**Kick-off: robot-carried X-type spot welding gun**

Builders of car-body lines buy spot welding guns and hang them on their own robots. They want a long-reach scissor gun for joints deep inside the body, delivered tested and ready to bolt on. We expect to build 200 a year. It is a mid-priced product: a stopped line costs the user more than the gun does, but we still compete on price.

**Performance**
- 4.5 kN between the electrode caps; 75 kVA welding power.
- Welding takes up to 40% of the time, in three shifts.
- 750 mm from main pivot to caps.
- Clear throat at least 600 mm deep and 300 mm high with the gun closed.
- Caps open at least 170 mm and close from fully open in 0.5 s.
- Caps meet within 1 mm sideways.

**Size and mass**
- At most 120 kg.
- Closed, at most 1,350 mm long, 850 mm high and 300 mm wide.

**It must fit**
- Robot wrist: ISO 9409-1-125-6-M10, approached from above.
- Caps: ISO 5821, 16 x 20, on a 1:10 taper.
- Robot controller: a 400 V servo amplifier runs the gun as an extra axis.
- Weld inverter: 500 V, 1,000 Hz.
- Cooling water: 4 bar, G3/8 connections, at most 20 l/min.
- Electrical safety: IEC 62135-1.

**Surroundings**
Weld spatter, leaking water, any attitude. The arm must not drop when power fails. Caps are changed every shift, and electrodes get bent in collisions, so both must come off without stripping the gun.

**Means**
We have general machining, plate cutting, fabrication, assembly and electrical test. Regular suppliers cover castings, forgings, extrusions, mouldings, heat treatment, brazing, coating, windings and standard drive parts.

# The design

**What one weld does to the gun**

At 750 mm, 4.5 kN puts 4,500 × 0.75 = 3.4 kN m into each arm root. At 10 V, 75 kVA is 7.5 kA, or 4.7 kA rms at 40% duty. The gun is therefore a stiff frame and a water-cooled conductor at once, and the frame must be insulated from the weld current.

**Folding the drive behind the throat**

The lower arm is fixed between two side plates. The upper arm sits in a rocker on one pivot, and a cylinder behind the pivot pushes the rocker's lever up to close the caps. The rod's line passes 335 mm from the pivot, so a weld asks 3,375 / 0.335 = 10.1 kN of the rod.

A cylinder above the lever, pulling, would also work. Even with its rod in, it reaches 441 mm above the rod pin, which makes the gun about 1,006 mm high against 850. Below the lever it hangs on trunnions between the plates.

The transformer stands between cylinder and pivot. Behind the cylinder, its 116 mm case and hose fittings would take the length past 1,350 mm and lengthen the weld circuit.

**Thrust without a gearbox**

A motor beside the screw, with a belt, needs two bodies about 84 mm wide. Side by side that is 168 mm, and the plates leave 150; one behind the other, the second takes the room of the transformer's hoses or of the frame's rear tie. So the magnets sit directly on the long nut of an inverted roller screw, inside one 84 mm square housing.

The lead is 5 mm. At 85% efficiency a weld takes 10,070 × 0.005 / (2π × 0.85) = 9.4 N m. The motor gives 12 N m peak and 6.6 continuously; 40% duty asks 9.4 × √0.4, or about 6 N m. Squeeze time, ramps and friction come on top, so the whole cycle's rms torque must be worked out; above 6.6, the motor must grow. A 10 mm lead would need 19 N m. A 2.5 mm lead would take 0.72 s to close.

Two angular contact bearings take the thrust, and a small bearing floats at the tail. A 4 N m spring-applied brake holds the arm's weight. It does not hold full weld force, which would drive the screw back with more than that.

**Arms that carry moment and current**

Each arm is 7075 aluminium, 40 mm thick between its clamped ends, about 130 mm deep near the root and 87 mm at the nose. Four 55 mm pockets lighten it and take the hoses. At the first pocket the moment is 4,500 × 657 = 2.96 kN m, and the stress is about 33 MPa. Stiffness sets the section: with a mean second moment near 5 × 10⁶ mm⁴, an arm bends about 4,500 × 690³ / (3 × 71,000 × 5 × 10⁶) = 1.4 mm.

Copper arms would run cooler. At equal stiffness they weigh about 1.9 times as much, adding some 12 kg to two arms of 6 to 7 kg and using most of the mass margin.

The roots are clamped through 2 mm glass-laminate sheets, with sleeves round the bolts, so no weld current takes a short cut through plates and pivot. Four M12 bolts at 68 kN each, 60 mm from the pattern's centre, hold 4 × 68 × 2 × 0.15 × 0.06 = 4.9 kN m by friction. The drive's peak puts in 4.3. That margin doesn't yet cover preload scatter or creep of the laminate; the preload that remains must be worked out.

**Keeping the caps in line**

The rocker turns on a fixed 35 mm steel shaft in two bronze bushes. The pivot load is 14.5 kN, so the pressure is 14,500 / (2 × 35 × 30) = 7 MPa, which suits greased bronze. The bushes span 71 mm and are honed together to at most 0.035 mm of play. That allows 0.035 × 750 / 71 = 0.37 mm at the caps, plus 0.2 mm of side play. The closed caps lie only 7 mm below the pivot's height, so they hardly skid as they close.

**Bringing 7.5 kA to a moving arm**

Fifty primary turns on single-turn secondaries give 500 / 50 = 10 V. Two disc diodes, clamped on either side of a copper plus plate, rectify it. A sliding contact would wear and burn in the spatter, so a laminated copper shunt, 50 x 14 mm in section, bends between plus plate and rocker. The current returns through the lower arm and a rigid copper bar to the transformer's centre tap. A 16 mm² link earths that tap to the case, so a fault from primary to secondary trips the inverter.

At the nose, a brass clamp grips each bent CuCr1Zr electrode holder. The holder is 35 mm outside with an 11 mm bore. The 136 mm overhang gives 4,500 × 136 / 4,170 mm³ = 147 MPa, against a yield of 350. Fatigue at the clamp's edge is still to be worked out.

**Water and cables**

Four loops of 4 l/min serve the upper electrode with its conductor, the lower electrode with its return bar, the plus plate, and the secondaries. Eight hoses leave one manifold on the near plate. Only two cross to the rocker, and they do so close behind the pivot, where it moves least. Two M23 sockets on the cylinder take power and feedback. The transformer has its own primary and signal sockets. Rubber guards close the front of frame and rocker against spatter.

**Making 200 a year**

A cast frame needs patterns, and its seats must be machined anyway. Flat 12 mm 7075 plates are laser-cut and then bored, and need no tooling of their own. Arms, clamps and channels are milled. The cylinder housing and transformer case keep one section along their length, so they are cut from extrusions. Round parts are turned. Screw, motor, bearings, brake, encoder, diodes, cores and coils are bought.

Dowel holes are reamed through the aligned pieces at assembly. This gives alignment without tight hole positions on every plate, but those pieces then stay a numbered set.

**Building and servicing it**

Transformer, cylinder and rocker are built as units. The far plate, lower arm, transformer and near plate are stacked and bolted. The rocker drops in and the shaft goes through it. Then come shunt, cylinder, bracket, electrodes and water.

Caps twist off their tapers. A bent holder comes out after two pinch screws are loosened. The trunnion pins have jacking threads, so the cylinder can be freed with the frame standing.

**Check against the brief**

- Force 4.5 kN: met by calculation; peak thrust of 12.8 kN gives 5.7 kN at the caps.
- 75 kVA at 40% duty: to be tested. The shunt is estimated to reach 103 °C.
- Reach: met, 750 mm.
- Throat: met, about 660 mm deep to the hoses at its back and 340 mm high, against 600 and 300.
- Opening: met, 196 mm against 170.
- Closing in 0.5 s: to be tested; 90 mm at 250 mm/s takes 0.36 s, plus ramps.
- Sideways alignment: 0.57 mm of the 1 mm allowed goes in play alone; machining errors and bending must be added up, and the whole tested under load.
- Mass: estimated at 105 kg, to be weighed.
- Size: met, about 1,227 x 738 x 270 mm against 1,350 x 850 x 300.
- Wrist and cap interfaces: met, with six holes for M10 screws on a 125 mm circle, an 80 mm spigot and 1:10 cap tapers. The bracket's face slopes 32 degrees.
- Servo and inverter supplies: met for voltage, with a 400 V motor and a primary for 500 V at 1,000 Hz. The encoder's protocol must still be matched to the robot controller.
- Water: the main ports are G3/8; 16 l/min planned, to be tested. The lower electrode's loop is the tightest, and its flow falls below 4 l/min if the supply drops to 2 bar.
- IEC 62135-1: earth link provided; insulation and continuity to be tested.
- Spatter, leaks, any attitude and three-shift life: to be tested. Through the holes round its water fittings alone, leaked water would drain from the transformer when it stands upright, but not in every attitude. So each end wall of the case has four 8 mm drain holes, one in each corner of the room above the resin, 2 mm from resin or lid and from the side wall. Whichever way the gun hangs, the lowest corner has a hole, and water stands at most 6 × √2 − 4 = 4.5 mm deep there. No drain lies under a side plate, so the plates stay whole. The apron shields the front holes from spatter: a straight line from the caps to the lowest of them meets it 7 mm above its notch. The rear holes face the cylinder.
- No drop without power: to be tested on the brake.
- Cap and electrode change: met; caps twist off, and two pinch screws free a holder.
- Cost: not costed. The roller screw and the many drilled copper and brass pieces are the price of a short, cooled gun.
- Known wear point: as caps wear, the rocker travels further and bends the rubber apron's top edge aside.

design.py (build123d, millimetres) builds the pieces and their assembly, and ends with product, the parts list, where each made piece names the folder of its shop programs. Its other words: bodies: what moves as one, the first standing still; joins: how the copies of a body hold; joints: a tree, each at 0 in the pose drawn; stops: copies that meet at the end of a range; loops: pins that close a linkage; couples: gears, screws, belts and cables; cables: drawn only; order: each copy with the way it comes from, and how far; show: about six seconds of the product at work; stands: false if it is held, hung or bolted down; mounted: what a wall, door or bench holds; part_of: the larger machine; yearly: how many are made in a year; spec: the ratings, loads, sizes and flows of such a product; drives: what moves each axis; tools: tool points with their payload; unit: two parts of one bought reducer or screw; tolerances: datums, sizes and fits that matter, by piece. Part 1 of 4:

FILE: design.py
"""Robot-mounted X-type servo spot welding gun: 750 from pivot to caps, 4.5 kN, 75 kVA."""

import math
from dataclasses import dataclass

from build123d import *


# Places are measured from the main pivot: x toward the electrodes, z up, y across.
# Plates, arms and bars are built lying down, with the gun's x and z as their own x and y.
LEAD = 0.5  # lead-in chamfer of seats and spigots
SLIP, PILOT_PLAY = 0.03, 0.08  # play of a sliding fit and of a pilot in a milled seat, taken off the shaft
DOWEL_GRIP = 0.03  # the piece that keeps a dowel is reamed so much under size
ELECTRODE_COPPER = "CuCr1Zr, CW106C"  # ISO 5182 A2/2; aged, it yields at 350 MPa
GLASS_LAMINATE = "glass cloth, PF GC 201"  # IEC 60893
COARSE = {3: 0.5, 4: 0.7, 5: 0.8, 6: 1, 8: 1.25, 10: 1.5, 12: 1.75}
G18, G38 = (9.728, 0.907), (16.662, 1.337)  # ISO 228 pipe threads G1/8 and G3/8: diameter, pitch
PLUG_THREAD, PLUG_LONG, PLUG_PORT = (8, 1), 8, 11  # DIN 906
WATERWAY = 6

# Thicknesses across the gun
PLATE = 12
ARM_THICK, TONGUE = 40, 36
INSULATION = 2
INNER = 75  # from the middle to a side plate
OUTER = INNER + PLATE
ROCKER_OUTER = ARM_THICK / 2 + PLATE

# Frame
FRAME_FRONT, FRAME_TOP, FRAME_REAR, FRAME_WAIST, FRAME_BOTTOM = 59, 58, -433, -113, -268
SIDE_PLATE = [(FRAME_FRONT, FRAME_TOP, 45), (FRAME_REAR + 8, FRAME_TOP), (FRAME_REAR, FRAME_TOP - 8),
              (FRAME_REAR, FRAME_WAIST + 8), (FRAME_REAR + 8, FRAME_WAIST), (-320, FRAME_WAIST, 150),
              (-231, -166, 30), (-193, -218, 30), (-57, FRAME_BOTTOM, 30), (FRAME_FRONT, FRAME_BOTTOM, 8)]
HOSE_HOLE, HOSE_HOLE_D = (25, -103), 36
SPARE_X = -394
RATING_AT, RATING_SIZE, RATING_THICK, RATING_PINS = (-121, 30), (62, 45), 0.8, (56, 39)
CHANNEL_PITCH, CHANNEL_EDGE, CHANNEL_CORNER = 53, 11, 13
CHANNEL_PLAY, CHANNEL_LEAD = 0.08, 1.5
REAR_FACE, REAR_LONG, REAR_DEEP, REAR_WEB = (-459, -31), 171, 50, 12

# Robot bracket
CHEEK_AT, CHEEK_LEAN, CHEEK_CIRCLE = (-220, -88), 12, 97
CHEEK_WIDE, CHEEK_HIGH, CHEEK_FOOT, CHEEK_CORNER = 150, 416, 65, 45
ROBOT_SLOPE, ROBOT_DEEP, ROBOT_WEB = 20, 55, 20  # the slope is against the cheeks
ROBOT_LONG = CHEEK_WIDE * math.cos(math.radians(ROBOT_SLOPE))
FLANGE_CIRCLE, FLANGE_PILOT, FLANGE_PIN = 125, 80, 10  # ISO 9409-1-125-6-M10
FLANGE_SPIGOT, FLANGE_BORE, FLANGE_PIN_OUT = 5, 60, 8  # spigot and pin enter the robot's wrist

# Main pivot
SHAFT_D, SHAFT_END, STUD_THREAD = 35, OUTER + 16, (16, 1.5)
GREASE_BORE, NIPPLE_THREAD = 9, (10, 1)
RETAINER_D, RETAINER_THICK = 60, 6
BOSS_PILOT, BOSS_D, BOSS_HUB, BOSS_FACE, BOSS_CIRCLE = 48, 84, 56, 42, 68
THRUST_THICK, SIDE_PLAY = 2, 0.1
SET_SCREW, SET_SCREW_Y, SHAFT_FLAT, SHAFT_FLAT_WIDE = (8, 10), 52, 16.5, 12
COLLAR_PILOT, COLLAR_WAIST, COLLAR_CIRCLE = 55, 56, 70
COLLAR_END = BOSS_FACE - THRUST_THICK - SIDE_PLAY
PIVOT_BUSH, PIVOT_SEAL = (SHAFT_D, 39, 30), (SHAFT_D, 42, 4)

# Rocker and lever
ROCKER_R, ROCKER_TOP, ROCKER_REAR, ROCKER_CHIN = 55, 318, -180, 184
ROCKER_PLATE = [(ROCKER_R, 249), (-15, ROCKER_TOP), (ROCKER_REAR + 13, ROCKER_TOP), (ROCKER_REAR, ROCKER_TOP - 13),
                (ROCKER_REAR, ROCKER_CHIN + 13), (ROCKER_REAR + 13, ROCKER_CHIN), (-78, ROCKER_CHIN, 40),
                (-ROCKER_R, 90, 150), (-ROCKER_R, -ROCKER_R, ROCKER_R - 1), (ROCKER_R, -ROCKER_R, ROCKER_R - 1)]
LEVER_ROOT, LEVER_BOLTS = (-126, 252), (72, 80)
LEVER_FRONT, LEVER_REAR = -72, -325
LEVER = [(LEVER_FRONT, ROCKER_CHIN, 5), (LEVER_FRONT, ROCKER_TOP, 5), (-170, ROCKER_TOP),
         (LEVER_REAR, 242, 32), (LEVER_REAR, ROCKER_CHIN, 32)]
LEVER_SLOT, LEVER_SLOT_END, LEVER_SLOT_DEEP = 24.2, -258, 60

# Arms
UPPER_FACE, LOWER_FACE = 129, -211  # the faces toward the throat
UPPER_ROOT, LOWER_ROOT, ROOT_BOLTS = 164, -198, (72, 96)
UPPER_TOP, LOWER_BOTTOM, ARM_TAPER_X, ARM_END = 257, -343, 90, 516
UPPER_HEEL, LOWER_HEEL, LOWER_TOP = -63, -57, -128
ROOT_STEP, NOSE_STEP, NOSE_LEAD = 61, 428, 1
POCKET_X, POCKET_D, POCKET_DEEP, POCKET_EDGE, HOSE_LINE = (93, 173, 253, 333), 55, 30, 0.8, 52
TUNNEL_D, TUNNEL_HIGH, TUNNEL_REACH = 50, 14, 21
GROOVE_WIDE, GROOVE_DEEP = 19, 13
GROOVE, ENTRY = (325, 422), (128, 160)  # ends of the hose grooves
SLEEVE_D, DOWEL_BUSH_D = 16, 12
SHEET_SIZE, SPACER_SIZE = (110, 130), (110, 124)

# Clamps: x from the rear face, z outward from the throat
CLAMP_X, CLAMP_LONG, CLAMP_WIDE, CLAMP_HIGH, CLAMP_BLOCK, CLAMP_FORK = 434, 180, 68, 87, 103, 84
CLAMP_BOLTS_AT, CLAMP_BOLTS, CLAMP_EDGE = (38, 43), (54, 54), 3
HOLDER_AXIS, BARREL_D, BARREL_FOOT = 30, 54, 44
LUG_REAR, LUG_LOW, LUG_TOP, LUG_WIDE, RIB_WIDE = 126, 55, 72, 36, 14
PINCH_X, PINCH_Z, DRIFT_D = (137, 163), 63, 8.5
SLIT, SLIT_SAW, SLIT_END = 2, 80, (144, 82)
SEAT_FLOOR, CHAMBER, SEAL_GROOVE = 110, (31, 4), (39, 113, 3.2)
PORT_Y, CROSS_X, RETURN_Y, FORK_PLAY = 26, 92, -11.5, 0.08

# Electrodes
TIP = (750, -7)
HOLDER_D, HOLDER_EDGE, UPPER_BEND, LOWER_BEND = 35, 1, 36, 42
HOLDER_LONG = TIP[0] - CLAMP_X - SEAT_FLOOR
HOLDER_BORE, HOLDER_MOUTH = 11, 17
TUBE, TUBE_START, TUBE_END = (6, 4), 1, 13  # outside and bore; from the holder's end; from the cap's face
TUBE_SEAT, TUBE_O_RING, TUBE_GROOVE = (9, 9), (6.5, 1.5), (6.6, 2)
TUBE_COLLAR, TUBE_STEM, TUBE_NIPPLE_BORE, TUBE_FERRULE = 21, (TUBE[1], 13), 3, (7, 8)
SHANK_D, SHANK_HEX, HEX_FROM, HEX_TO = 20, 30, 85, 99  # heights above the cap's face
SHANK_THREAD, SHANK_NECK, SHANK_END, SHANK_BORE = (22, 1.5), (19.3, 3), 124, 8.5
CAP_D, CAP_LONG, CAP_TAPER, CAP_SEAT = 16, 20, 12, 8  # ISO 5821 cap 16 x 20 on a 1:10 taper
UPPER_DROP = UPPER_FACE + HOLDER_AXIS - TIP[1] - HEX_TO
LOWER_DROP = TIP[1] - HEX_TO - LOWER_FACE + HOLDER_AXIS

# Conductors
BAR_WIDE, BAR_TOP, BAR_UNDER, BAR_LEG, BAR_FOOT, BAR_PAD_END = 40, 179, 161, 12, 104, -168
BAR_SCREWS_Z = (122, 142)
BAR_PORTS_X, BAR_WATERWAY, BAR_PLUG, BAR_PLUG_LONG = (-94, -162), 10.5, (12, 1.5), 10
SHUNT_CENTRE, SHUNT_R, SHUNT_THICK, SHUNT_WIDE = (-190, 88), 70, 14, 50
SHUNT_END, SHUNT_SCREWS_X, NUT_PLATE = -252, (-240, -218), (46, 40, 10)
SHUNT_TOP, SHUNT_BOTTOM = SHUNT_CENTRE[1] + SHUNT_R, SHUNT_CENTRE[1] - SHUNT_R
RETURN_THICK, RETURN_BEND, RETURN_REAR, RETURN_TOP = 16, 24, -87, 21
RETURN_SCREWS_X, RETURN_PORT_X, TERMINAL_SCREWS, TERMINAL_PORTS_Z = (-14, 10), 32, (10, 7), -14

# Servo cylinder: z along the rod from the trunnion
TRUNNION, SLANT, ROD_PIN_Z, STROKE, SCREW_LEAD = (-345, -5), 13, 233, 90, 5
PIN_D, TRUNNION_CAP, TRUNNION_FLAT, TRUNNION_CIRCLE, TRUNNION_LONG = 20, (38, 7), 16.5, 30, 34
TRUNNION_BUSH, EYE_BUSH = (PIN_D, 23, 20), (PIN_D, 23, 20)
SQUARE, TIE_SQUARE, TIE_D, TIE_ENDS = 84, 68, 8, (-269, -26)
HEAD_FRONT, HEAD_REAR, HEAD_EARS, HEAD_SEAT, HEAD_THROAT = 25, -40, (44, 2 * INNER - 4), -25, 60
HOUSING_REAR, HOUSING_BORE, SPIGOT = -242, 74, 4
FIN_GROOVES, FIN_GROOVE = (13.5, 18.5, 23.5), 2.5
END_PLATE_REAR, END_SPIGOT, END_SCREWS_X = -260, 5, 19.5
COVER_REAR, COVER_BOSS, COVER_ROOM, COVER_NOTCH, COVER_SCREWS, COVER_SUNK = -293, (56, 5), (62, 28), 12, (20, 70), 6.5
NOSE_FLANGE, NOSE_D, NOSE_TOP, NOSE_SQUARE, NOSE_ROOM = (98, 10), 46, 58, 62, 61
THRUST_BEARING, TAIL_BEARING, SHIM = (40, 68, 15), (15, 32, 9), (62, 67.8, 1)
ROD_D, ROD_SHOULDER, ROD_THREAD, ROD_TOP = 25, 170, (16, 1.5), 207
ROD_BUSH, WIPER = (ROD_D, 32, 25), (ROD_D, 35, 5)
NUT_BORE, NUT_ENDS, NUT_THREAD, ROLLER_ENDS, BUMPER = 31, (-185, 15), (40, 1.5), (-55, -10), 20
BUMPER_WASHER = (14, 26, 1.5)
STATOR_D, STATOR_BORE, STACK, WINDING_HEAD, MAGNET_D = 76, 49, (-170, -60), 14, 48
BRAKE_D, BRAKE_LONG, BRAKE_FLAT, BRAKE_CIRCLE, BRAKE_SEAT, BRAKE_HUB, KEY = 70, 34, 28, 62, 17, (-236, -222), (5, 12)
ENCODER_D, ENCODER_LONG, ENCODER_CIRCLE, ENCODER_SEAT, ENCODER_FLAT = 44, 18, 51, 10, 4.5
POWER_Z, FEEDBACK_Z, SOCKET_FLANGE, SOCKET_SCREWS, SOCKET_AXIS = -212, -273, (24, 36, 3), (16, 29), 25
RISER = (30, 36, 10)
EYE_R, EYE_THICK, EYE_SHANK, EYE_LONG = 20, 24, 28, 48
PIN_HEAD, CLIP_GROOVE = (26, 4), (19, 1.3)

# Transformer: x from its own middle
TRAFO_X, CASE, CASE_ROOM, CASE_TOP, CASE_BOTTOM = -147, (116, 2 * INNER), (104, 126), -15, -279
CASE_SCREWS_Z, CASE_SCREWS, LID_SCREWS, LID_THICK, FLOOR_THICK = -100, (96, 50), (96, 138), 8, 6
CORE_Z, CORE_HIGH, CORE_LEG, CORE_WINDOW, COIL_BUILD = -195, 100, 34, (17, 90), 16
CORE_ROOM, COIL_ROOM, BARRIER, CORE_BAND, CORE_BANDS, RESIN_LEVEL = 1.5, 0.5, 0.5, (10, 0.4), 60, -124  # rooms are those of one side
TAP_WIDE, PLUS_WIDE, TURN_THICK, DIODE, DIODE_SEAT = 36, 26, 12, (46, 6), 1
DIODE_Z, PAD, PAD_BOLTS, BOLT_SLEEVE = -59, 66, 48, (10.5, 1)
PAD_DISC, PAD_SHEET, PAD_SUNK, PAD_PLATE = 40, 2, 0.5, 12
COPPER_END, BRIDGE_Z, RISER_X, NECK_X, RELIEF = 50, (-127, -97), 36, (-44, -12), 3
LUG_PINS_X, LUG_PINS_Z, LUG_PIN, LUG_PORTS_X, LUG_PORT_D = (9, 26), -104, (6, 24), (16, 27), 5
TURN_COVER, TURN_CHANNEL, CHANNEL_LAND, TURN_GAP = 2, (3, 7), 3, 4
PLUS_RUNS_Z, PLUS_CROSS_X, PLUS_RISER_X, PLUS_OUTLET_Z, PLUS_WATERWAY, TAP_PORTS = (-68, -50), 11, -37, 3, 7, (8, -116)
PRIMARY_Z, PRIMARY_PITCH, PRIMARY_SCREWS, SIGNAL_AT, SIGNAL_THREAD = -268, 20, 76, (40, -32), (16, 1.5)
EARTH_AT, LINK_AT = (0, 22), (50, -45)
DRAIN_D, DRAIN_EDGE = 8, 2  # the edge is left between a drain and the resin, lid or side wall
SWITCH, SWITCH_HIGH, WINDING_SWITCH_HIGH = (16, 8), 5, 8
TERMINAL_Z = CASE_TOP + LID_THICK

# Water
MANIFOLD_AT, MANIFOLD, FOOT_LONG, FOOT_HIGH, FOOT_TOE = (-98, -90), (38, 96, 28), 128, 16, 4
GALLERY_X, GALLERY_DEEP, MAINS_Z, BRANCH_Z, FRONT_Z = 3, 42, 23, (34.5, 11.5), 13
MANIFOLD_SCREWS, FOOT_SCREWS = [(-10, 39.5), (12, 0), (-10, -39.5)], (24, 116)
HOSE_D, TAIL, BARB, ELBOW_HIGH, LONG_ELBOW_HIGH = 11, 21, 16, 11, 24

# Spatter guards
RUBBER, STRAP, STRAP_WIDE, STRAP_LEG, STRAP_SQUEEZE = 2, 1.5, 12, 15, 0.3
FRAME_STRAPS_Z, ROCKER_STRAPS_Z, STRAP_SCREW, STRAP_HOLE = (8, -102), (83, 38), 7, 4.5
APRON_HALF, APRON_Z, APRON_NOTCH = OUTER + 2, (-122, 20, 80), (-66, 22, -109)
WING_FROM, WING_LONG, WING_BEND, WING_ANGLE = 54, 30, 10, 25
FLAP_HALF, FLAP_Z = 38, (25, 95)

PX, PY, PZ, NX, NY, NZ = (1, 0, 0), (0, 1, 0), (0, 0, 1), (-1, 0, 0), (0, -1, 0), (0, 0, -1)
STANDING, HANGING = (Align.CENTER, Align.CENTER, Align.MIN), (Align.CENTER, Align.CENTER, Align.MAX)


# ---------------------------------------------------------------- features

@dataclass
class Holes:
    """Holes of one size in one face, which looks toward way. kind: drilled, reamed, bored, milled or tapped."""
    name: str
    way: tuple
    spots: list
    d: float
    depth: float
    kind: str = "drilled"
    through: bool = True
    pitch: float = 0
    mouth: float = 0  # diameter of a countersink or lead-in
    counterbore: tuple = ()  # diameter, depth
    mates: tuple = ()  # the pieces through which it is drilled and reamed at assembly


def tapped(name, way, spots, thread, depth, through=True):
    d, pitch = thread if isinstance(thread, tuple) else (thread, COARSE[thread])
    return Holes(name, way, spots, d, depth, "tapped", through, pitch)


def seat(name, way, spots, d, depth, through=True, kind=None):
    return Holes(name, way, spots, d, depth, kind or ("bored" if d > 12 else "reamed"), through, mouth=d + 2 * LEAD)


def dowelled(name, way, spots, d, depth, *mates, mouth=0):
    return Holes(name, way, spots, d, depth, "reamed", mouth=mouth, mates=mates)


def passage(name, way, spots, d, depth):
    return Holes(name, way, spots, d, depth, through=False)


def cut_holes(table):
    for holes in table.values():
        with Locations(*[Plane(spot, z_dir=holes.way) for spot in holes.spots]):
            Cylinder(holes.d / 2, holes.depth, align=HANGING, mode=Mode.SUBTRACT)
            if holes.counterbore:
                Cylinder(holes.counterbore[0] / 2, holes.counterbore[1], align=HANGING, mode=Mode.SUBTRACT)
            if holes.mouth:
                Cone(holes.d / 2, holes.mouth / 2, (holes.mouth - holes.d) / 2, align=HANGING, mode=Mode.SUBTRACT)


def grid(size, centre=(0, 0)):
    return [(centre[0] + i * size[0] / 2, centre[1] + j * size[1] / 2) for j in (1, -1) for i in (-1, 1)]


def ring(d, count, start=0, centre=(0, 0)):
    turns = [math.radians(start + 360 * k / count) for k in range(count)]
    return [(centre[0] + d / 2 * math.cos(t), centre[1] + d / 2 * math.sin(t)) for t in turns]


def level(spots, z):
    return [(x, y, z) for x, y in spots]


def upright(spots, y):
    return [(x, y, z) for x, z in spots]


def outline(corners):
    """A polygon; a third number rounds that corner."""
    with BuildSketch() as sketch:
        Polygon(*[corner[:2] for corner in corners], align=None)
        for x, y, *radius in corners:
            if radius:
                fillet(sketch.vertices().sort_by_distance((x, y, 0))[0], radius[0])
    return sketch.sketch


def both_edges(edge):
    return edge + [(-y, z) for y, z in reversed(edge)]


def rounded(size, radius):
    with BuildSketch() as sketch:
        RectangleRounded(size[0], size[1], radius)
    return sketch.sketch


def stepped(start, *steps, bore=False, lead=LEAD):
    """The (radius, z) line of a shaft or bore from steps of (diameter, z of its end), with its corners chamfered."""
    into, line, air = (1 if bore else -1), [], (1e3 if bore else 0)
    sizes = [air, *[d for d, _ in steps], air]
    for k, (d, end) in enumerate(steps):
        before, after = [min(lead, into * (other - d) / 4) for other in (sizes[k], sizes[k + 2])]
        line += [(d / 2 + into * before, start), (d / 2, start + before)] if before > 0 else [(d / 2, start)]
        line += [(d / 2, end - after), (d / 2 + into * after, end)] if after > 0 else [(d / 2, end)]
        start = end
    return line


def half_section(outside, inside=None):
    with BuildSketch(Plane.XZ) as sketch:
        Polygon(*outside, *reversed(inside or [(0, outside[0][1]), (0, outside[-1][1])]), align=None)
    return sketch.sketch


def turned(outside, inside=None, holes=None):
    with BuildPart() as part:
        revolve(half_section(outside, inside), Axis.Z)
        cut_holes(holes or {})
    return part.part


def slab(sketch, thick, holes=None):
    with BuildPart() as part:
        extrude(sketch, amount=thick)
        cut_holes(holes or {})
    return part.part


# ---------------------------------------------------------------- frame and bracket

CHANNEL_BOLTS, CHANNEL_DOWELS = (-CHANNEL_PITCH, 0, CHANNEL_PITCH), (-CHANNEL_PITCH / 2, CHANNEL_PITCH / 2)
REAR_BOLTS_X = REAR_FACE[0] + REAR_DEEP - CHANNEL_EDGE
CHEEK_BOLTS = ring(CHEEK_CIRCLE, 6, 90 + CHEEK_LEAN, CHEEK_AT)
CHEEK_DOWELS = ring(CHEEK_CIRCLE, 2, CHEEK_LEAN, CHEEK_AT)
BOSS_SCREWS, COLLAR_SCREWS = ring(BOSS_CIRCLE, 3, 180), ring(COLLAR_CIRCLE, 3, 90)
TRAFO_SCREWS = grid(CASE_SCREWS, (TRAFO_X, CASE_SCREWS_Z))


def root_dowels(z):
    return ring(ROOT_BOLTS[0], 2, 0, (0, z))


def side_outline(hand):
    return outline([(x, hand * z, *radius) for x, z, *radius in SIDE_PLATE])


def side_holes(hand):
    """hand: 1 for the near plate, -1 for the far one; the outer face is on top."""
    def on(spots):
        return [(x, hand * z, PLATE) for x, z in spots]

    table = {
        "pivot": seat("pivot boss seat", PZ, on([(0, 0)]), BOSS_PILOT, PLATE, kind="milled"),
        "boss": Holes("boss screws", PZ, on(BOSS_SCREWS), 6.6, PLATE, counterbore=(11, 6.5)),
        "arm": Holes("arm bolts", PZ, on(grid(ROOT_BOLTS, (0, LOWER_ROOT))), 13, PLATE),
        "arm dowels": dowelled("arm dowels", PZ, on(root_dowels(LOWER_ROOT)), 8 - DOWEL_GRIP, PLATE, "Arm spacer"),
        "trunnion": seat("trunnion seat", PZ, on([TRUNNION]), PIN_D, PLATE, kind="reamed"),
        "trunnion screws": tapped("trunnion screws", PZ, on(ring(TRUNNION_CIRCLE, 4, 45, TRUNNION)), 5, PLATE),
        "cheek": tapped("cheek screws", PZ, on(CHEEK_BOLTS), 8, PLATE),
        "rear": tapped("rear channel screws", PZ, on([(REAR_BOLTS_X, REAR_FACE[1] + s) for s in CHANNEL_BOLTS]), 8, PLATE),
        "spare": tapped("accessory threads", PZ, on([(SPARE_X, REAR_FACE[1] + s) for s in CHANNEL_BOLTS[::2]]), 8, PLATE),
        "dowels": dowelled("cheek and channel dowels", PZ, on(CHEEK_DOWELS + [(REAR_BOLTS_X, REAR_FACE[1] + s) for s in CHANNEL_DOWELS]), 6 - DOWEL_GRIP, PLATE,
                           "Cheek", "Rear channel"),
        "transformer": Holes("transformer screws", PZ, on(TRAFO_SCREWS), 9, PLATE, mouth=18),
        "straps": tapped("strap screws", PZ, on([(FRAME_FRONT - STRAP_SCREW, z) for z in FRAME_STRAPS_Z]), 4, PLATE),
    }
    if hand > 0:
        table["foot"] = tapped("manifold foot screws", PZ, on(grid(FOOT_SCREWS, MANIFOLD_AT)), 5, PLATE)
        table["hoses"] = Holes("hose hole", PZ, on([HOSE_HOLE]), HOSE_HOLE_D, PLATE, "milled", mouth=HOSE_HOLE_D + 3)
        table["rating"] = passage("rating plate pins", PZ, on(grid(RATING_PINS, RATING_AT)), 2, 7)
    return table


def make_near_side_plate():
    return slab(side_outline(1), PLATE, side_holes(1))


def make_far_side_plate():
    return slab(side_outline(-1), PLATE, side_holes(-1))


def channel_side(long, deep):
    return outline([(-long / 2, 0), (-long / 2, CHANNEL_CORNER - deep), (CHANNEL_CORNER - long / 2, -deep),
                    (long / 2 - CHANNEL_CORNER, -deep), (long / 2, CHANNEL_CORNER - deep), (long / 2, 0)])


def channel_holes(room, deep, *mates):
    table = {}
    for side, way in (("near", NY), ("far", PY)):
        y, z = way[1] * (room + PLATE), CHANNEL_EDGE - deep
        table[side] = Holes("flange screws", way, [(s, y, z) for s in CHANNEL_BOLTS], 9, PLATE)
        table[side + " dowels"] = dowelled("flange dowels", way, [(s, y, z) for s in CHANNEL_DOWELS], 6, PLATE, *mates)
    return table


def channel(long, room, deep, web):
    """A channel whose flanges grip two plates from outside; its back lies on z = 0."""
    half = room + CHANNEL_PLAY / 2
    with BuildPart() as part:
        extrude(Plane.XZ * channel_side(long, deep), amount=room + PLATE, both=True)
        extrude(Plane.YZ * outline(both_edges([(half + CHANNEL_LEAD, -deep), (half, CHANNEL_LEAD - deep), (half, -web)])), amount=long, both=True, mode=Mode.SUBTRACT)
    return part.part


REAR_HOLES = channel_holes(OUTER, REAR_DEEP, "Near side plate", "Far side plate")
ROBOT_HOLES = {
    **channel_holes(OUTER + PLATE, ROBOT_DEEP, "Cheek"),
    "bore": Holes("bore of the spigot", PZ, [(0, 0, FLANGE_SPIGOT)], FLANGE_BORE, FLANGE_SPIGOT + ROBOT_WEB, "milled"),
    "pin": seat("robot flange pin", PZ, level(ring(FLANGE_CIRCLE, 1, 60), 0), FLANGE_PIN - DOWEL_GRIP, ROBOT_WEB),
    "flange": Holes("robot flange screws", NZ, level(ring(FLANGE_CIRCLE, 6, 30), -ROBOT_WEB), 11, ROBOT_WEB, counterbore=(18, 6)),
}
FLANGE_SPIGOT_D = FLANGE_PILOT - SLIP


def make_rear_channel():
    with BuildPart() as part:
        add(channel(REAR_LONG, OUTER, REAR_DEEP, REAR_WEB))
        cut_holes(REAR_HOLES)
    return part.part


def make_robot_plate():
    with BuildPart() as plate:
        add(channel(ROBOT_LONG, OUTER + PLATE, ROBOT_DEEP, ROBOT_WEB))
        Cylinder(FLANGE_SPIGOT_D / 2, FLANGE_SPIGOT, align=STANDING)
        chamfer(plate.faces().sort_by(Axis.Z)[-1].edges(), LEAD)
        cut_holes(ROBOT_HOLES)
    return plate.part


def on_cheek_top(along, below):
    """A point of the cheek, from the middle of its sloping top edge."""
    point = Vector(along + ROBOT_LONG / 2, -below).rotate(Axis.Z, ROBOT_SLOPE)
    return point.X - CHEEK_WIDE / 2, point.Y + CHEEK_HIGH


CHEEK = [(CHEEK_CORNER - CHEEK_WIDE / 2, -CHEEK_FOOT), (CHEEK_WIDE / 2 - CHEEK_CORNER, -CHEEK_FOOT),
         (CHEEK_WIDE / 2, CHEEK_CORNER - CHEEK_FOOT), (CHEEK_WIDE / 2, CHEEK_HIGH), on_cheek_top(ROBOT_LONG / 2, 0),
         (-CHEEK_WIDE / 2, CHEEK_HIGH), (-CHEEK_WIDE / 2, CHEEK_CORNER - CHEEK_FOOT)]
CHEEK_TOP_ROW = ROBOT_DEEP - CHANNEL_EDGE - ROBOT_WEB
CHEEK_HOLES = {
    "frame": Holes("frame screws", PZ, level(ring(CHEEK_CIRCLE, 6, 90), PLATE), 9, PLATE),
    "top": tapped("robot plate screws", PZ, level([on_cheek_top(s, CHEEK_TOP_ROW) for s in CHANNEL_BOLTS], PLATE), 8, PLATE),
    "dowels": dowelled("frame dowels", PZ, level(ring(CHEEK_CIRCLE, 2), PLATE), 6, PLATE, "Near side plate", "Far side plate"),
    "top dowels": dowelled("robot plate dowels", PZ, level([on_cheek_top(s, CHEEK_TOP_ROW) for s in CHANNEL_DOWELS], PLATE), 6 - DOWEL_GRIP, PLATE, "Robot plate"),
}


def make_cheek():
    return slab(outline(CHEEK), PLATE, CHEEK_HOLES)


RATING_HOLES = {"pins": Holes("pins", PZ, level(grid(RATING_PINS), RATING_THICK), 2.3, RATING_THICK)}


def make_rating_plate():
    return slab(rounded(RATING_SIZE, 1.5), RATING_THICK, RATING_HOLES)


# ---------------------------------------------------------------- main pivot

STUD_NECK = (STUD_THREAD[0] - 2.3, 3)
SHAFT = stepped(-SHAFT_END, (STUD_THREAD[0], -OUTER - STUD_NECK[1]), (STUD_NECK[0], -OUTER), (SHAFT_D - SLIP, OUTER),
                (STUD_NECK[0], OUTER + STUD_NECK[1]), (STUD_THREAD[0], SHAFT_END), lead=1)
SHAFT_HOLES = {
    "bore": passage("grease bore", PZ, [(0, 0, SHAFT_END)], GREASE_BORE, SHAFT_END),
    "nipple": tapped("grease nipple", PZ, [(0, 0, SHAFT_END)], NIPPLE_THREAD, 8, False),
    "outlet": passage("grease outlet", PX, [((SHAFT_D - SLIP) / 2, 0, 3)], 3, SHAFT_D / 2),
}
BOSS = stepped(BOSS_FACE - INNER, (BOSS_HUB, -PLATE), (BOSS_D, 0), (BOSS_PILOT - PILOT_PLAY, PLATE - 0.2))
BOSS_BORE = stepped(BOSS_FACE - INNER, (SHAFT_D, PLATE - 0.2), bore=True)
BOSS_HOLES = {"screws": tapped("boss screws", PZ, level(BOSS_SCREWS, 0), 6, PLATE),
              "set screw": tapped("set screw", PX, [(BOSS_HUB / 2, 0, SET_SCREW_Y - INNER)], SET_SCREW[0], BOSS_HUB / 2 - SHAFT_FLAT)}
COLLAR_RIM = ARM_THICK / 2 - PLATE
COLLAR = stepped(-COLLAR_END, (COLLAR_PILOT - PILOT_PLAY, -ARM_THICK / 2), (BOSS_D, -COLLAR_RIM), (COLLAR_WAIST, COLLAR_RIM),
                 (BOSS_D, ARM_THICK / 2), (COLLAR_PILOT - PILOT_PLAY, COLLAR_END))
COLLAR_BORE = stepped(-COLLAR_END, (PIVOT_SEAL[1], PIVOT_SEAL[2] - COLLAR_END), (PIVOT_BUSH[1], COLLAR_END - PIVOT_SEAL[2]),
                      (PIVOT_SEAL[1], COLLAR_END), bore=True)
COLLAR_HOLES = {side: tapped("rocker plate screws", way, level(COLLAR_SCREWS, way[2] * ARM_THICK / 2), 6, PLATE)
                for side, way in (("near", PZ), ("far", NZ))}
RETAINER = stepped(0, (RETAINER_D, RETAINER_THICK))
RETAINER_BORE = stepped(0, (STUD_THREAD[0] + 0.5, RETAINER_THICK), bore=True)
THRUST_WASHER = stepped(0, (COLLAR_PILOT, THRUST_THICK), lead=0)
THRUST_WASHER_BORE = stepped(0, (SHAFT_D + 0.2, THRUST_THICK), bore=True, lead=0)


def make_pivot_shaft():
    with BuildPart() as shaft:
        revolve(half_section(SHAFT), Axis.Z)
        with Locations((SHAFT_FLAT, 0, SET_SCREW_Y)):  # flat for the near boss's set screw; it passes neither seal
            Box(SHAFT_D, SHAFT_D, SHAFT_FLAT_WIDE, align=(Align.MIN, Align.CENTER, Align.CENTER), mode=Mode.SUBTRACT)
        cut_holes(SHAFT_HOLES)
    return shaft.part


def make_pivot_boss():
    return turned(BOSS, BOSS_BORE, BOSS_HOLES)


def make_pivot_collar():
    return turned(COLLAR, COLLAR_BORE, COLLAR_HOLES)


def make_pivot_retainer():
    return turned(RETAINER, RETAINER_BORE)


def make_thrust_washer():
    return turned(THRUST_WASHER, THRUST_WASHER_BORE)


# ---------------------------------------------------------------- rocker and arms

ROD_PIN_AT = (TRUNNION[0] + ROD_PIN_Z * math.sin(math.radians(SLANT)), TRUNNION[1] + ROD_PIN_Z * math.cos(math.radians(SLANT)))
ROCKER_BOLTS = grid(ROOT_BOLTS, (0, UPPER_ROOT)) + grid(LEVER_BOLTS, LEVER_ROOT)
LEVER_DOWELS = ring(LEVER_BOLTS[1], 2, 90, LEVER_ROOT)
ROCKER_STRAP_SCREWS = [(ROCKER_R - STRAP_SCREW, z) for z in ROCKER_STRAPS_Z]
ROCKER_HOLES = {
    "pivot": seat("collar seat", PZ, [(0, 0, PLATE)], COLLAR_PILOT, PLATE, kind="milled"),
    "collar": Holes("collar screws", PZ, level(COLLAR_SCREWS, PLATE), 6.6, PLATE),
    "bolts": Holes("arm and lever bolts", PZ, level(ROCKER_BOLTS, PLATE), 13, PLATE),
    "arm dowels": dowelled("arm dowels", PZ, level(root_dowels(UPPER_ROOT), PLATE), 8 - DOWEL_GRIP, PLATE, "Upper arm", "Insulating bush"),
    "lever dowels": dowelled("lever dowels", PZ, level(LEVER_DOWELS, PLATE), 8 - DOWEL_GRIP, PLATE, "Lever", mouth=10.5),
    "straps": tapped("strap screws", PZ, level(ROCKER_STRAP_SCREWS, PLATE), 4, PLATE),
}
LEVER_HOLES = {
    "bolts": Holes("lever bolts", PZ, level(grid(LEVER_BOLTS, LEVER_ROOT), ARM_THICK / 2), 13, ARM_THICK),
    "dowels": dowelled("lever dowels", PZ, level(LEVER_DOWELS, ARM_THICK / 2), 8, ARM_THICK, "Rocker plate"),
    "pin": seat("rod pin seat", PZ, level([ROD_PIN_AT], ARM_THICK / 2), PIN_D, ARM_THICK),
}


def make_rocker_plate():
    return slab(outline(ROCKER_PLATE), PLATE, ROCKER_HOLES)


def lever_slot():
    """The fork for the rod eye, seen from below."""
    with BuildSketch(Plane.XZ.offset(-ROCKER_CHIN)) as sketch:
        with Locations((LEVER_REAR, 0)):
            SlotOverall(2 * (LEVER_SLOT_END - LEVER_REAR), LEVER_SLOT)
    return sketch.sketch


def make_lever():
    with BuildPart() as lever:
        extrude(outline(LEVER), amount=ARM_THICK / 2, both=True)
        extrude(lever_slot(), amount=-LEVER_SLOT_DEEP, mode=Mode.SUBTRACT)
        cut_holes(LEVER_HOLES)
    return lever.part


UPPER_ARM = [(UPPER_HEEL, 97), (52, 97), (80, UPPER_FACE, 60), (ARM_END, UPPER_FACE), (ARM_END, UPPER_FACE + CLAMP_HIGH),
             (ARM_TAPER_X, UPPER_TOP), (UPPER_HEEL, UPPER_TOP, 10)]
LOWER_ARM = [(LOWER_HEEL, LOWER_TOP, 10), (LOWER_HEEL, LOWER_BOTTOM, 50), (ARM_TAPER_X, LOWER_BOTTOM),
             (ARM_END, LOWER_FACE - CLAMP_HIGH), (ARM_END, LOWER_FACE), (79, LOWER_FACE, 28), (56, LOWER_TOP)]
UPPER_LINE, LOWER_LINE = UPPER_FACE + HOSE_LINE, LOWER_FACE - HOSE_LINE


def arm_holes(root, clamp):
    """root, clamp: heights of the middles of the two bolt patterns."""
    nose = (CLAMP_X + CLAMP_BOLTS_AT[0], clamp)
    return {
        "sleeves": Holes("root bolt sleeves", PZ, level(grid(ROOT_BOLTS, (0, root)), TONGUE / 2), SLEEVE_D, TONGUE),
        "bushes": seat("dowel bushes", PZ, level(root_dowels(root), TONGUE / 2), DOWEL_BUSH_D, TONGUE),
        "clamp": Holes("clamp screws", PZ, level(grid(CLAMP_BOLTS, nose), TONGUE / 2), 11, TONGUE),
        "dowels": dowelled("clamp dowels", PZ, level(ring(CLAMP_BOLTS[1], 2, 90, nose), TONGUE / 2), 6 - DOWEL_GRIP, TONGUE, "Clamp"),
    }


UPPER_ARM_HOLES = {**arm_holes(UPPER_ROOT, UPPER_FACE + CLAMP_BOLTS_AT[1]),
                   "bar": tapped("conductor screws", NX, [(UPPER_HEEL, z, 0) for z in BAR_SCREWS_Z], 8, 14, False)}
LOWER_ARM_HOLES = {**arm_holes(LOWER_ROOT, LOWER_FACE - CLAMP_BOLTS_AT[1]),
                   "bar": tapped("conductor screws", PY, [(x, LOWER_TOP, 0) for x in RETURN_SCREWS_X], 10, 20, False)}
# The faces on which the conductors bear, from end to end; these and the nose's tongue are cut bare and silver-plated
UPPER_SEAT, LOWER_SEAT = ((UPPER_HEEL, BAR_FOOT), (UPPER_HEEL, BAR_TOP)), ((LOWER_HEEL + 12, LOWER_TOP), (ROOT_STEP - 8, LOWER_TOP))
TUNNELS = [(max(x - TUNNEL_REACH, POCKET_X[0]), min(x + TUNNEL_REACH, POCKET_X[-1])) for x in POCKET_X]


def slots(spans, line, wide):
    with BuildSketch() as sketch:
        for start, end in spans:
            with Locations(((start + end) / 2, line)):
                SlotCenterToCenter(end - start, wide)
    return sketch.sketch


def arm_pockets(line):
    return Holes("pockets", PZ, [(x, line, ARM_THICK / 2) for x in POCKET_X], POCKET_D, POCKET_DEEP, "milled", False, mouth=POCKET_D + 2 * POCKET_EDGE)


def arm(corners, line, holes):
    """line: height of the pockets, through which the hoses run."""
    with BuildPart() as part:
        extrude(outline(corners), amount=TONGUE / 2, both=True)
        with BuildSketch():  # full thickness between the two tongues
            add(outline(corners))
            with Locations(((ROOT_STEP + NOSE_STEP) / 2, line)):
                Rectangle(NOSE_STEP - ROOT_STEP, ARM_END, mode=Mode.INTERSECT)
        extrude(amount=ARM_THICK / 2, both=True)
        chamfer(part.faces().filter_by(Axis.X).sort_by(Axis.X)[-1].edges().filter_by(Axis.Y), NOSE_LEAD)
        cut_holes({"pockets": arm_pockets(line)})
        floor, near, far = [Plane.XY.offset(z) for z in (ARM_THICK / 2 - POCKET_DEEP, ARM_THICK / 2, -ARM_THICK / 2)]
        extrude(floor * slots(TUNNELS, line, TUNNEL_D), amount=TUNNEL_HIGH, mode=Mode.SUBTRACT)
        extrude(near * slots([GROOVE], line, GROOVE_WIDE), amount=-GROOVE_DEEP, mode=Mode.SUBTRACT)
        extrude(far * slots([GROOVE, ENTRY], line, GROOVE_WIDE), amount=GROOVE_DEEP, mode=Mode.SUBTRACT)
        cut_holes(holes)
    return part.part


def make_upper_arm():
    return arm(UPPER_ARM, UPPER_LINE, UPPER_ARM_HOLES)


def make_lower_arm():
    return arm(LOWER_ARM, LOWER_LINE, LOWER_ARM_HOLES)


SPACER_THICK = INNER - ARM_THICK / 2
SPACER_HOLES = {"bolts": Holes("arm bolts", PZ, level(grid(ROOT_BOLTS), SPACER_THICK), 13, SPACER_THICK),
                "dowels": dowelled("arm dowels", PZ, level(root_dowels(0), SPACER_THICK), 8, SPACER_THICK, "Near side plate", "Far side plate", "Lower arm", "Insulating bush")}
SHEET_HOLES = {"bolts": Holes("arm bolts", PZ, level(grid(ROOT_BOLTS), INSULATION), 12.5, INSULATION),
               "dowels": Holes("arm dowels", PZ, level(root_dowels(0), INSULATION), 8.4, INSULATION)}
SLEEVE, SLEEVE_BORE = stepped(0, (SLEEVE_D - 0.1, TONGUE - 0.4), lead=0.3), stepped(0, (13, TONGUE - 0.4), bore=True, lead=0)
DOWEL_BUSH = stepped(0, (DOWEL_BUSH_D + 0.08, TONGUE - 0.4))
DOWEL_BUSH_HOLES = {"dowel": dowelled("dowel", PZ, [(0, 0, TONGUE - 0.4)], 8, TONGUE - 0.4, "Rocker plate", "Arm spacer")}


def make_arm_spacer():
    return slab(rounded(SPACER_SIZE, 6), SPACER_THICK, SPACER_HOLES)


def make_insulating_sheet():
    return slab(rounded(SHEET_SIZE, 8), INSULATION, SHEET_HOLES)


def make_insulating_sleeve():
    return turned(SLEEVE, SLEEVE_BORE)


def make_insulating_bush():
    return turned(DOWEL_BUSH, holes=DOWEL_BUSH_HOLES)


# ---------------------------------------------------------------- clamps and electrodes

CLAMP_FACE, CHEEK_THICK = CLAMP_WIDE / 2, (CLAMP_WIDE - TONGUE) / 2
CLAMP_SIDE = [(0, 0, 8), (CLAMP_LONG, 0), (CLAMP_LONG, LUG_TOP, 8), (LUG_REAR + 7, LUG_TOP, 12),
              (CLAMP_BLOCK, CLAMP_HIGH), (0, CLAMP_HIGH, 8)]
LUG_SIDE = [(CLAMP_FORK, LUG_LOW - 5), (CLAMP_LONG, LUG_LOW - 5), (CLAMP_LONG, LUG_TOP, 8), (LUG_REAR, LUG_TOP, 6),
            (LUG_REAR, LUG_LOW, 4.5), (CLAMP_BLOCK, LUG_LOW, 4.5), (CLAMP_BLOCK, LUG_TOP), (CLAMP_FORK, LUG_TOP)]
CLAMP_SCREWS, PINCH_SCREWS = grid(CLAMP_BOLTS, CLAMP_BOLTS_AT), [(x, PINCH_Z) for x in PINCH_X]
CLAMP_DOWELS = ring(CLAMP_BOLTS[1], 2, 90, CLAMP_BOLTS_AT)
CLAMP_PORTS = [(0, y, HOSE_LINE) for y in (PORT_Y, -PORT_Y)]
CLAMP_RISERS = [(CROSS_X, y, CLAMP_HIGH) for y in (0, RETURN_Y)]
CHAMBER_FLOOR = SEAT_FLOOR - CHAMBER[1]
CLAMP_HOLES = {
    "screws": Holes("clamp screws", PY, upright(CLAMP_SCREWS, CLAMP_FACE), 11, CHEEK_THICK),
    "threads": tapped("clamp screw threads", NY, upright(CLAMP_SCREWS, -CLAMP_FACE), 10, CHEEK_THICK),
    "dowels": dowelled("clamp dowels", PY, upright(CLAMP_DOWELS, CLAMP_FACE), 6, CHEEK_THICK, "Upper arm", "Lower arm"),
    "far dowels": dowelled("clamp dowels", NY, upright(CLAMP_DOWELS, -CLAMP_FACE), 6, CHEEK_THICK, "Upper arm", "Lower arm"),
    "pinch": Holes("pinch screws", PY, upright(PINCH_SCREWS, LUG_WIDE / 2), 9, LUG_WIDE / 2, through=False),
    "pinch threads": tapped("pinch threads", NY, upright(PINCH_SCREWS, -LUG_WIDE / 2), 8, LUG_WIDE / 2),
    "drift": Holes("hole for a drift that spreads the slit", NY, [(sum(PINCH_X) / 2, -LUG_WIDE / 2, PINCH_Z)], DRIFT_D, LUG_WIDE / 2 - 1, through=False),
    "seat": seat("holder seat", PX, [(CLAMP_LONG, 0, HOLDER_AXIS)], HOLDER_D + 0.04, CLAMP_LONG - SEAT_FLOOR, False),
    "chamber": Holes("return chamber", PX, [(SEAT_FLOOR, 0, HOLDER_AXIS)], *CHAMBER, "milled", False),
    "drain": passage("return hole", PX, [(CHAMBER_FLOOR, RETURN_Y, HOLDER_AXIS)], WATERWAY, CHAMBER_FLOOR - CROSS_X),
    "nipple": seat("seat of the tube nipple", PX, [(CHAMBER_FLOOR, 0, HOLDER_AXIS)], *TUBE_SEAT, False),
    "feed": passage("feed hole", PX, [(CHAMBER_FLOOR, 0, HOLDER_AXIS)], 5, CHAMBER_FLOOR - CROSS_X),
}
CLAMP_WATERWAYS = {  # supply from the +y port to the tube, return from the chamber to the -y port
    "cheeks": passage("cheek passages", NX, CLAMP_PORTS, 8, CROSS_X),
    "supply": passage("supply cross hole", PY, [(CROSS_X, CLAMP_FACE, HOSE_LINE)], WATERWAY, CLAMP_FACE),
    "return": passage("return cross hole", NY, [(CROSS_X, -CLAMP_FACE, HOSE_LINE)], WATERWAY, CLAMP_FACE + RETURN_Y),
    "risers": passage("risers", PZ, CLAMP_RISERS, WATERWAY, CLAMP_HIGH - HOLDER_AXIS + 3),
    "ports": tapped("hose ports", NX, CLAMP_PORTS, G18, 9, False),
    "supply plug": tapped("plug", PY, [(CROSS_X, CLAMP_FACE, HOSE_LINE)], PLUG_THREAD, PLUG_PORT, False),
    "return plug": tapped("plug", NY, [(CROSS_X, -CLAMP_FACE, HOSE_LINE)], PLUG_THREAD, PLUG_PORT, False),
    "riser plugs": tapped("plugs", PZ, CLAMP_RISERS, PLUG_THREAD, PLUG_PORT, False),
}


def barrel_section(top):
    """The clamp's nose seen from the front, with its lug up to top."""
    with BuildSketch(Plane.YZ.offset(CLAMP_BLOCK)) as sketch:
        with Locations((0, HOLDER_AXIS)):
            Circle(BARREL_D / 2)
        Rectangle(BARREL_FOOT, HOLDER_AXIS, align=(Align.CENTER, Align.MIN))
        Rectangle(LUG_WIDE, top, align=(Align.CENTER, Align.MIN))
        fillet([v for v in sketch.vertices() if 0 < v.Y < LUG_LOW - 1 and abs(v.X) < BARREL_D / 2 - 1], 10.5)
        Rectangle(CLAMP_WIDE, top, align=(Align.CENTER, Align.MIN), mode=Mode.INTERSECT)
    return sketch.sketch


def make_clamp():
    with BuildPart() as clamp:
        with BuildSketch(Plane.XZ):
            add(outline(CLAMP_SIDE))
            Rectangle(CLAMP_BLOCK, CLAMP_HIGH, align=Align.MIN, mode=Mode.INTERSECT)
        extrude(amount=CLAMP_FACE, both=True)
        chamfer(clamp.edges().filter_by(Axis.Z).group_by(Axis.X)[-1], CLAMP_EDGE)
        extrude(barrel_section(LUG_LOW), amount=CLAMP_LONG - CLAMP_BLOCK)
        extrude(Plane.XZ * outline(LUG_SIDE), amount=LUG_WIDE / 2, both=True)
        extrude(Plane.XZ * outline(CLAMP_SIDE), amount=RIB_WIDE / 2, both=True)
        Box(2 * CLAMP_FORK, TONGUE + FORK_PLAY, 3 * CLAMP_HIGH, mode=Mode.SUBTRACT)  # fork for the arm's tongue
        extrude(Plane.XZ * slots([(SLIT_END[0], CLAMP_LONG + SLIT_SAW)], SLIT_END[1], SLIT_SAW), amount=SLIT / 2, both=True, mode=Mode.SUBTRACT)
        with BuildSketch(Plane.YZ.offset(SEAL_GROOVE[1])):  # for an O-ring 35 x 2.5
            with Locations((0, HOLDER_AXIS)):
                Circle(SEAL_GROOVE[0] / 2)
        extrude(amount=SEAL_GROOVE[2], mode=Mode.SUBTRACT)
        cut_holes(CLAMP_HOLES)
        cut_holes(CLAMP_WATERWAYS)
        with Locations(Plane((CHAMBER_FLOOR - TUBE_SEAT[1], 0, HOLDER_AXIS), z_dir=PX)):  # the drill's point in the nipple's seat
            Cone(0, TUBE_SEAT[0] / 2 - 0.1, 0.3 * TUBE_SEAT[0], align=HANGING, mode=Mode.SUBTRACT)
    return clamp.part


def holder_holes(drop):
    end = (HOLDER_LONG, 0, -drop)
    return {
        "mouth": Holes("mouth for the returning water", NX, [(0, 0, 0)], HOLDER_BORE, 3, through=False, mouth=HOLDER_MOUTH),
        "thread": tapped("shank thread", NZ, [end], SHANK_THREAD, SHANK_END - HEX_TO + 2.5, False),
        "seal": Holes("O-ring seat", NZ, [end], SHANK_THREAD[0] + 0.5, SHANK_NECK[1], through=False, mouth=SHANK_THREAD[0] + 0.5 + 2 * LEAD),
    }


def bent_tube(d, bore, start, drop, bend):
    """Along the holder's middle line, from x = start until it has dropped so far."""
    with BuildPart() as tube:
        with BuildLine() as path:
            FilletPolyline((start, 0, 0), (HOLDER_LONG, 0, 0), (HOLDER_LONG, 0, -drop), radius=bend)
        with BuildSketch(Plane.YZ.offset(start)):
            Circle(d / 2)
            Circle(bore / 2, mode=Mode.SUBTRACT)
        sweep(path=path.line)
    return tube.part


def holder(drop, bend):
    with BuildPart() as part:
        add(bent_tube(HOLDER_D, HOLDER_BORE, 0, drop, bend))
        chamfer([edge for end in part.faces().filter_by(GeomType.PLANE) for edge in end.outer_wire().edges()], HOLDER_EDGE)
        cut_holes(holder_holes(drop))
    return part.part


def make_upper_holder():
    return holder(UPPER_DROP, UPPER_BEND)


def make_lower_holder():
    return holder(LOWER_DROP, LOWER_BEND)


TUBE_GROOVE_Z = -CHAMBER[1] - TUBE_SEAT[1] / 2
TUBE_GROOVE_SPAN = (TUBE_GROOVE_Z - TUBE_GROOVE[1] / 2, TUBE_GROOVE_Z + TUBE_GROOVE[1] / 2)
TUBE_SPIGOT, TUBE_COLLAR_TOP = TUBE_SEAT[0] - PILOT_PLAY, -0.2
TUBE_NIPPLE = stepped(1 - CHAMBER[1] - TUBE_SEAT[1], (TUBE_SPIGOT, -CHAMBER[1]), (TUBE_COLLAR, TUBE_COLLAR_TOP), TUBE_STEM, lead=0.3)


def make_tube_nipple():
    """It carries the water tube. The holder's end, at z = 0, shuts its collar in, and the water returns past the collar's flats."""
    with BuildPart() as nipple:
        revolve(half_section(TUBE_NIPPLE), Axis.Z)
        with BuildSketch(Plane.XY.offset(TUBE_GROOVE_SPAN[0])):
            Circle(TUBE_SEAT[0])
            Circle(TUBE_GROOVE[0] / 2, mode=Mode.SUBTRACT)
        extrude(amount=TUBE_GROOVE[1], mode=Mode.SUBTRACT)
        Box(2 * TUBE_COLLAR, TUBE_SEAT[0], 2 * TUBE_COLLAR, mode=Mode.INTERSECT)
        Hole(TUBE_NIPPLE_BORE / 2)
    return nipple.part


SHANK_TIP, HEX_CORNERS = CAP_LONG - CAP_SEAT, SHANK_HEX / math.cos(math.pi / 6)
SHANK_NOSE = [((CAP_TAPER - CAP_SEAT / 10) / 2, SHANK_TIP), ((CAP_TAPER + 0.3) / 2, CAP_LONG + 3), (7.5, CAP_LONG + 3),
              (SHANK_D / 2, 45), (SHANK_D / 2, HEX_FROM), (SHANK_HEX / 2 - 0.5, HEX_FROM), (HEX_CORNERS / 2 + 0.5, HEX_FROM + 2)]

SHANK_TAIL = [(HEX_CORNERS / 2 + 0.5, HEX_TO - 2), (SHANK_HEX / 2 - 0.5, HEX_TO), (SHANK_NECK[0] / 2, HEX_TO),
              (SHANK_NECK[0] / 2, HEX_TO + SHANK_NECK[1]), (SHANK_THREAD[0] / 2, HEX_TO + SHANK_NECK[1]),
              (SHANK_THREAD[0] / 2, SHANK_END - 1.2), (SHANK_THREAD[0] / 2 - 1.2, SHANK_END)]


def make_shank():
    with BuildPart() as shank:
        revolve(half_section(SHANK_NOSE + SHANK_TAIL, [(SHANK_BORE / 2, SHANK_TIP), (SHANK_BORE / 2, SHANK_END)]), Axis.Z)
        with BuildSketch():
            RegularPolygon(SHANK_HEX / 2, 6, major_radius=False)
        extrude(amount=SHANK_END, mode=Mode.INTERSECT)
    return shank.part


# ---------------------------------------------------------------- conductors

BAR_BACK = UPPER_HEEL - BAR_LEG
UPPER_BAR = [(UPPER_HEEL, BAR_FOOT), (UPPER_HEEL, BAR_TOP, 2), (SHUNT_END, BAR_TOP), (SHUNT_END, SHUNT_TOP),
             (BAR_PAD_END - 4, SHUNT_TOP), (BAR_PAD_END, BAR_UNDER, 6.5), (BAR_BACK, BAR_UNDER, 6.5), (BAR_BACK, BAR_FOOT)]
BAR_AXIS = (BAR_TOP + BAR_UNDER) / 2
BAR_PORTS = [(x, BAR_AXIS, -TONGUE / 2) for x in BAR_PORTS_X]
UPPER_BAR_HOLES = {  # the upper electrode's water passes through it first, and cools the shunt's end and the arm's heel
    "arm": Holes("arm screws", PX, [(UPPER_HEEL, z, 0) for z in BAR_SCREWS_Z], 9, BAR_LEG),
    "shunt": tapped("shunt screws", NY, [(x, SHUNT_TOP, 0) for x in SHUNT_SCREWS_X], 10, BAR_TOP - SHUNT_TOP),
    "passage": passage("cooling passage", PX, [(UPPER_HEEL, BAR_AXIS, 0)], BAR_WATERWAY, UPPER_HEEL - BAR_PAD_END),
    "plug": tapped("plug", PX, [(UPPER_HEEL, BAR_AXIS, 0)], BAR_PLUG, BAR_PLUG_LONG + 4, False),
    "port bores": passage("port bores", NZ, BAR_PORTS, WATERWAY, TONGUE / 2),
    "ports": tapped("hose ports", NZ, BAR_PORTS, G18, 9, False),
}


def make_upper_conductor():
    """No wider than the arm's tongue, so that it stays clear of the earthed rocker plates."""
    with BuildPart() as bar:
        extrude(outline(UPPER_BAR), amount=TONGUE / 2, both=True)
        cut_holes(UPPER_BAR_HOLES)
    return bar.part


RETURN_PATH = [(FRAME_FRONT, 0, LOWER_TOP + RETURN_THICK / 2), (RETURN_REAR + RETURN_THICK / 2, 0, LOWER_TOP + RETURN_THICK / 2),
               (RETURN_REAR + RETURN_THICK / 2, 0, RETURN_TOP)]
RETURN_UPPER = LOWER_TOP + RETURN_THICK
TERMINAL_PORTS = [(RETURN_REAR + RETURN_THICK / 2, side * BAR_WIDE / 2, TERMINAL_PORTS_Z) for side in (1, -1)]
LOWER_BAR_HOLES = {  # on its way back the lower electrode's water cools both bolted ends: first the arm's seat, then the centre tap's terminal
    "arm": Holes("arm screws", PZ, [(x, 0, RETURN_UPPER) for x in RETURN_SCREWS_X], 12, RETURN_THICK),
    "terminal": Holes("terminal screws", PX, [(RETURN_REAR + RETURN_THICK, s * TERMINAL_SCREWS[0], TERMINAL_SCREWS[1]) for s in (-1, 1)], 10, RETURN_THICK),
    "passage": passage("cooling passage", PX, RETURN_PATH[:1], WATERWAY, FRAME_FRONT - RETURN_PORT_X),
    "front": tapped("front port", PX, RETURN_PATH[:1], G18, 9, False),
    "top": tapped("top port", PZ, [(RETURN_PORT_X, 0, RETURN_UPPER)], G18, 8.5, False),
    "cross": Holes("terminal passage", PY, TERMINAL_PORTS[:1], WATERWAY, BAR_WIDE),
    "far": tapped("far port", PY, TERMINAL_PORTS[:1], G18, 9, False),
    "near": tapped("near port", NY, TERMINAL_PORTS[1:], G18, 9, False),
}


def make_lower_conductor():
    with BuildPart() as bar:
        with BuildLine() as path:
            FilletPolyline(*RETURN_PATH, radius=RETURN_BEND)
        with BuildSketch(Plane(RETURN_PATH[0], x_dir=PY, z_dir=PX)):
            Rectangle(BAR_WIDE, RETURN_THICK)
        sweep(path=path.line)
        cut_holes(LOWER_BAR_HOLES)
    return bar.part


SHUNT_PITCH = SHUNT_SCREWS_X[1] - SHUNT_SCREWS_X[0]
NUT_PLATE_HOLES = {"screws": tapped("shunt screws", PZ, level(ring(SHUNT_PITCH, 2), NUT_PLATE[2]), 10, NUT_PLATE[2])}


def make_shunt_nut_plate():
    return slab(rounded(NUT_PLATE, 5), NUT_PLATE[2], NUT_PLATE_HOLES)


# ---------------------------------------------------------------- servo cylinder

TIE_RODS, NOSE_SCREWS = grid((TIE_SQUARE, TIE_SQUARE)), grid((NOSE_SQUARE, NOSE_SQUARE))
HEAD_CORNER = [(SQUARE / 2, SQUARE / 2, 6), (HEAD_EARS[0] / 2, SQUARE / 2, 11), (HEAD_EARS[0] / 2, HEAD_EARS[1] / 2, 6)]
HEAD = [(i * x, j * y, r) for i, j in ((1, 1), (-1, 1), (-1, -1), (1, -1)) for x, y, r in HEAD_CORNER[::i * j]]
HEAD_HOLES = {
    "bearings": seat("thrust bearing seat", PZ, [(0, 0, HEAD_FRONT)], THRUST_BEARING[1], HEAD_FRONT - HEAD_SEAT, False),
    "throat": Holes("throat", NZ, [(0, 0, HEAD_REAR - SPIGOT)], HEAD_THROAT, HEAD_SEAT - HEAD_REAR + SPIGOT, "milled"),
    "nose": tapped("nose screws", PZ, level(NOSE_SCREWS, HEAD_FRONT), 6, 12, False),
    "ties": tapped("tie rods", NZ, level(TIE_RODS, HEAD_REAR), TIE_D, 16, False),
    **{side: seat("trunnion bush seat", way, [(0, way[1] * HEAD_EARS[1] / 2, 0)], TRUNNION_BUSH[1], 23, False)
       for side, way in (("near", NY), ("far", PY))},
}
SPIGOT_D = STATOR_D - 0.05


def make_cylinder_head():
    with BuildPart() as head:
        extrude(Plane.XY.offset(HEAD_REAR) * outline(HEAD), amount=HEAD_FRONT - HEAD_REAR)
        with Locations((0, 0, HEAD_REAR)):
            Cylinder(SPIGOT_D / 2, SPIGOT, align=HANGING)
        chamfer(head.faces().sort_by(Axis.Z)[0].edges(), LEAD)
        cut_holes(HEAD_HOLES)
    return head.part


def housing_section():
    """The extrusion: grooved faces, and a hollow at each corner for a tie rod."""
    with BuildSketch() as sketch:
        Rectangle(SQUARE, SQUARE)
        corner, inside = TIE_SQUARE / 2 - 6, TIE_SQUARE / 2 - 2
        with PolarLocations(0, 4):
            Polygon((corner, inside), (inside, corner), (SQUARE, corner), (corner, SQUARE), align=None, mode=Mode.SUBTRACT)
        across = [(i * s, j * SQUARE / 2) for s in FIN_GROOVES for i in (-1, 1) for j in (-1, 1)]
        with Locations(*across, *[(y, x) for x, y in across if abs(x) > FIN_GROOVES[0]]):
            Rectangle(FIN_GROOVE, FIN_GROOVE, mode=Mode.SUBTRACT)
    return sketch.sketch


def socket_holes(z, depth, through):
    return {"leads": Holes("socket leads", PX, [(SQUARE / 2, 0, z)], 14, 13),
            "socket": tapped("socket screws", PX, [(SQUARE / 2, y, z + up) for up, y in grid(SOCKET_SCREWS)], 3, depth, through)}


HOUSING_SEATS = stepped(HOUSING_REAR, (STATOR_D, HOUSING_REAR + END_SPIGOT + 1), (HOUSING_BORE, STACK[0]), (STATOR_D, HEAD_REAR), bore=True)
HOUSING_HOLES = socket_holes(POWER_Z, 9, True)


def make_cylinder_housing():
    with BuildPart() as housing:
        extrude(Plane.XY.offset(HOUSING_REAR) * housing_section(), amount=HEAD_REAR - HOUSING_REAR)
        revolve(half_section(HOUSING_SEATS), Axis.Z, mode=Mode.SUBTRACT)
        cut_holes(HOUSING_HOLES)
    return housing.part


BRAKE_FACE, END_MIDDLE = HOUSING_REAR + END_SPIGOT, (HOUSING_REAR + END_PLATE_REAR) / 2
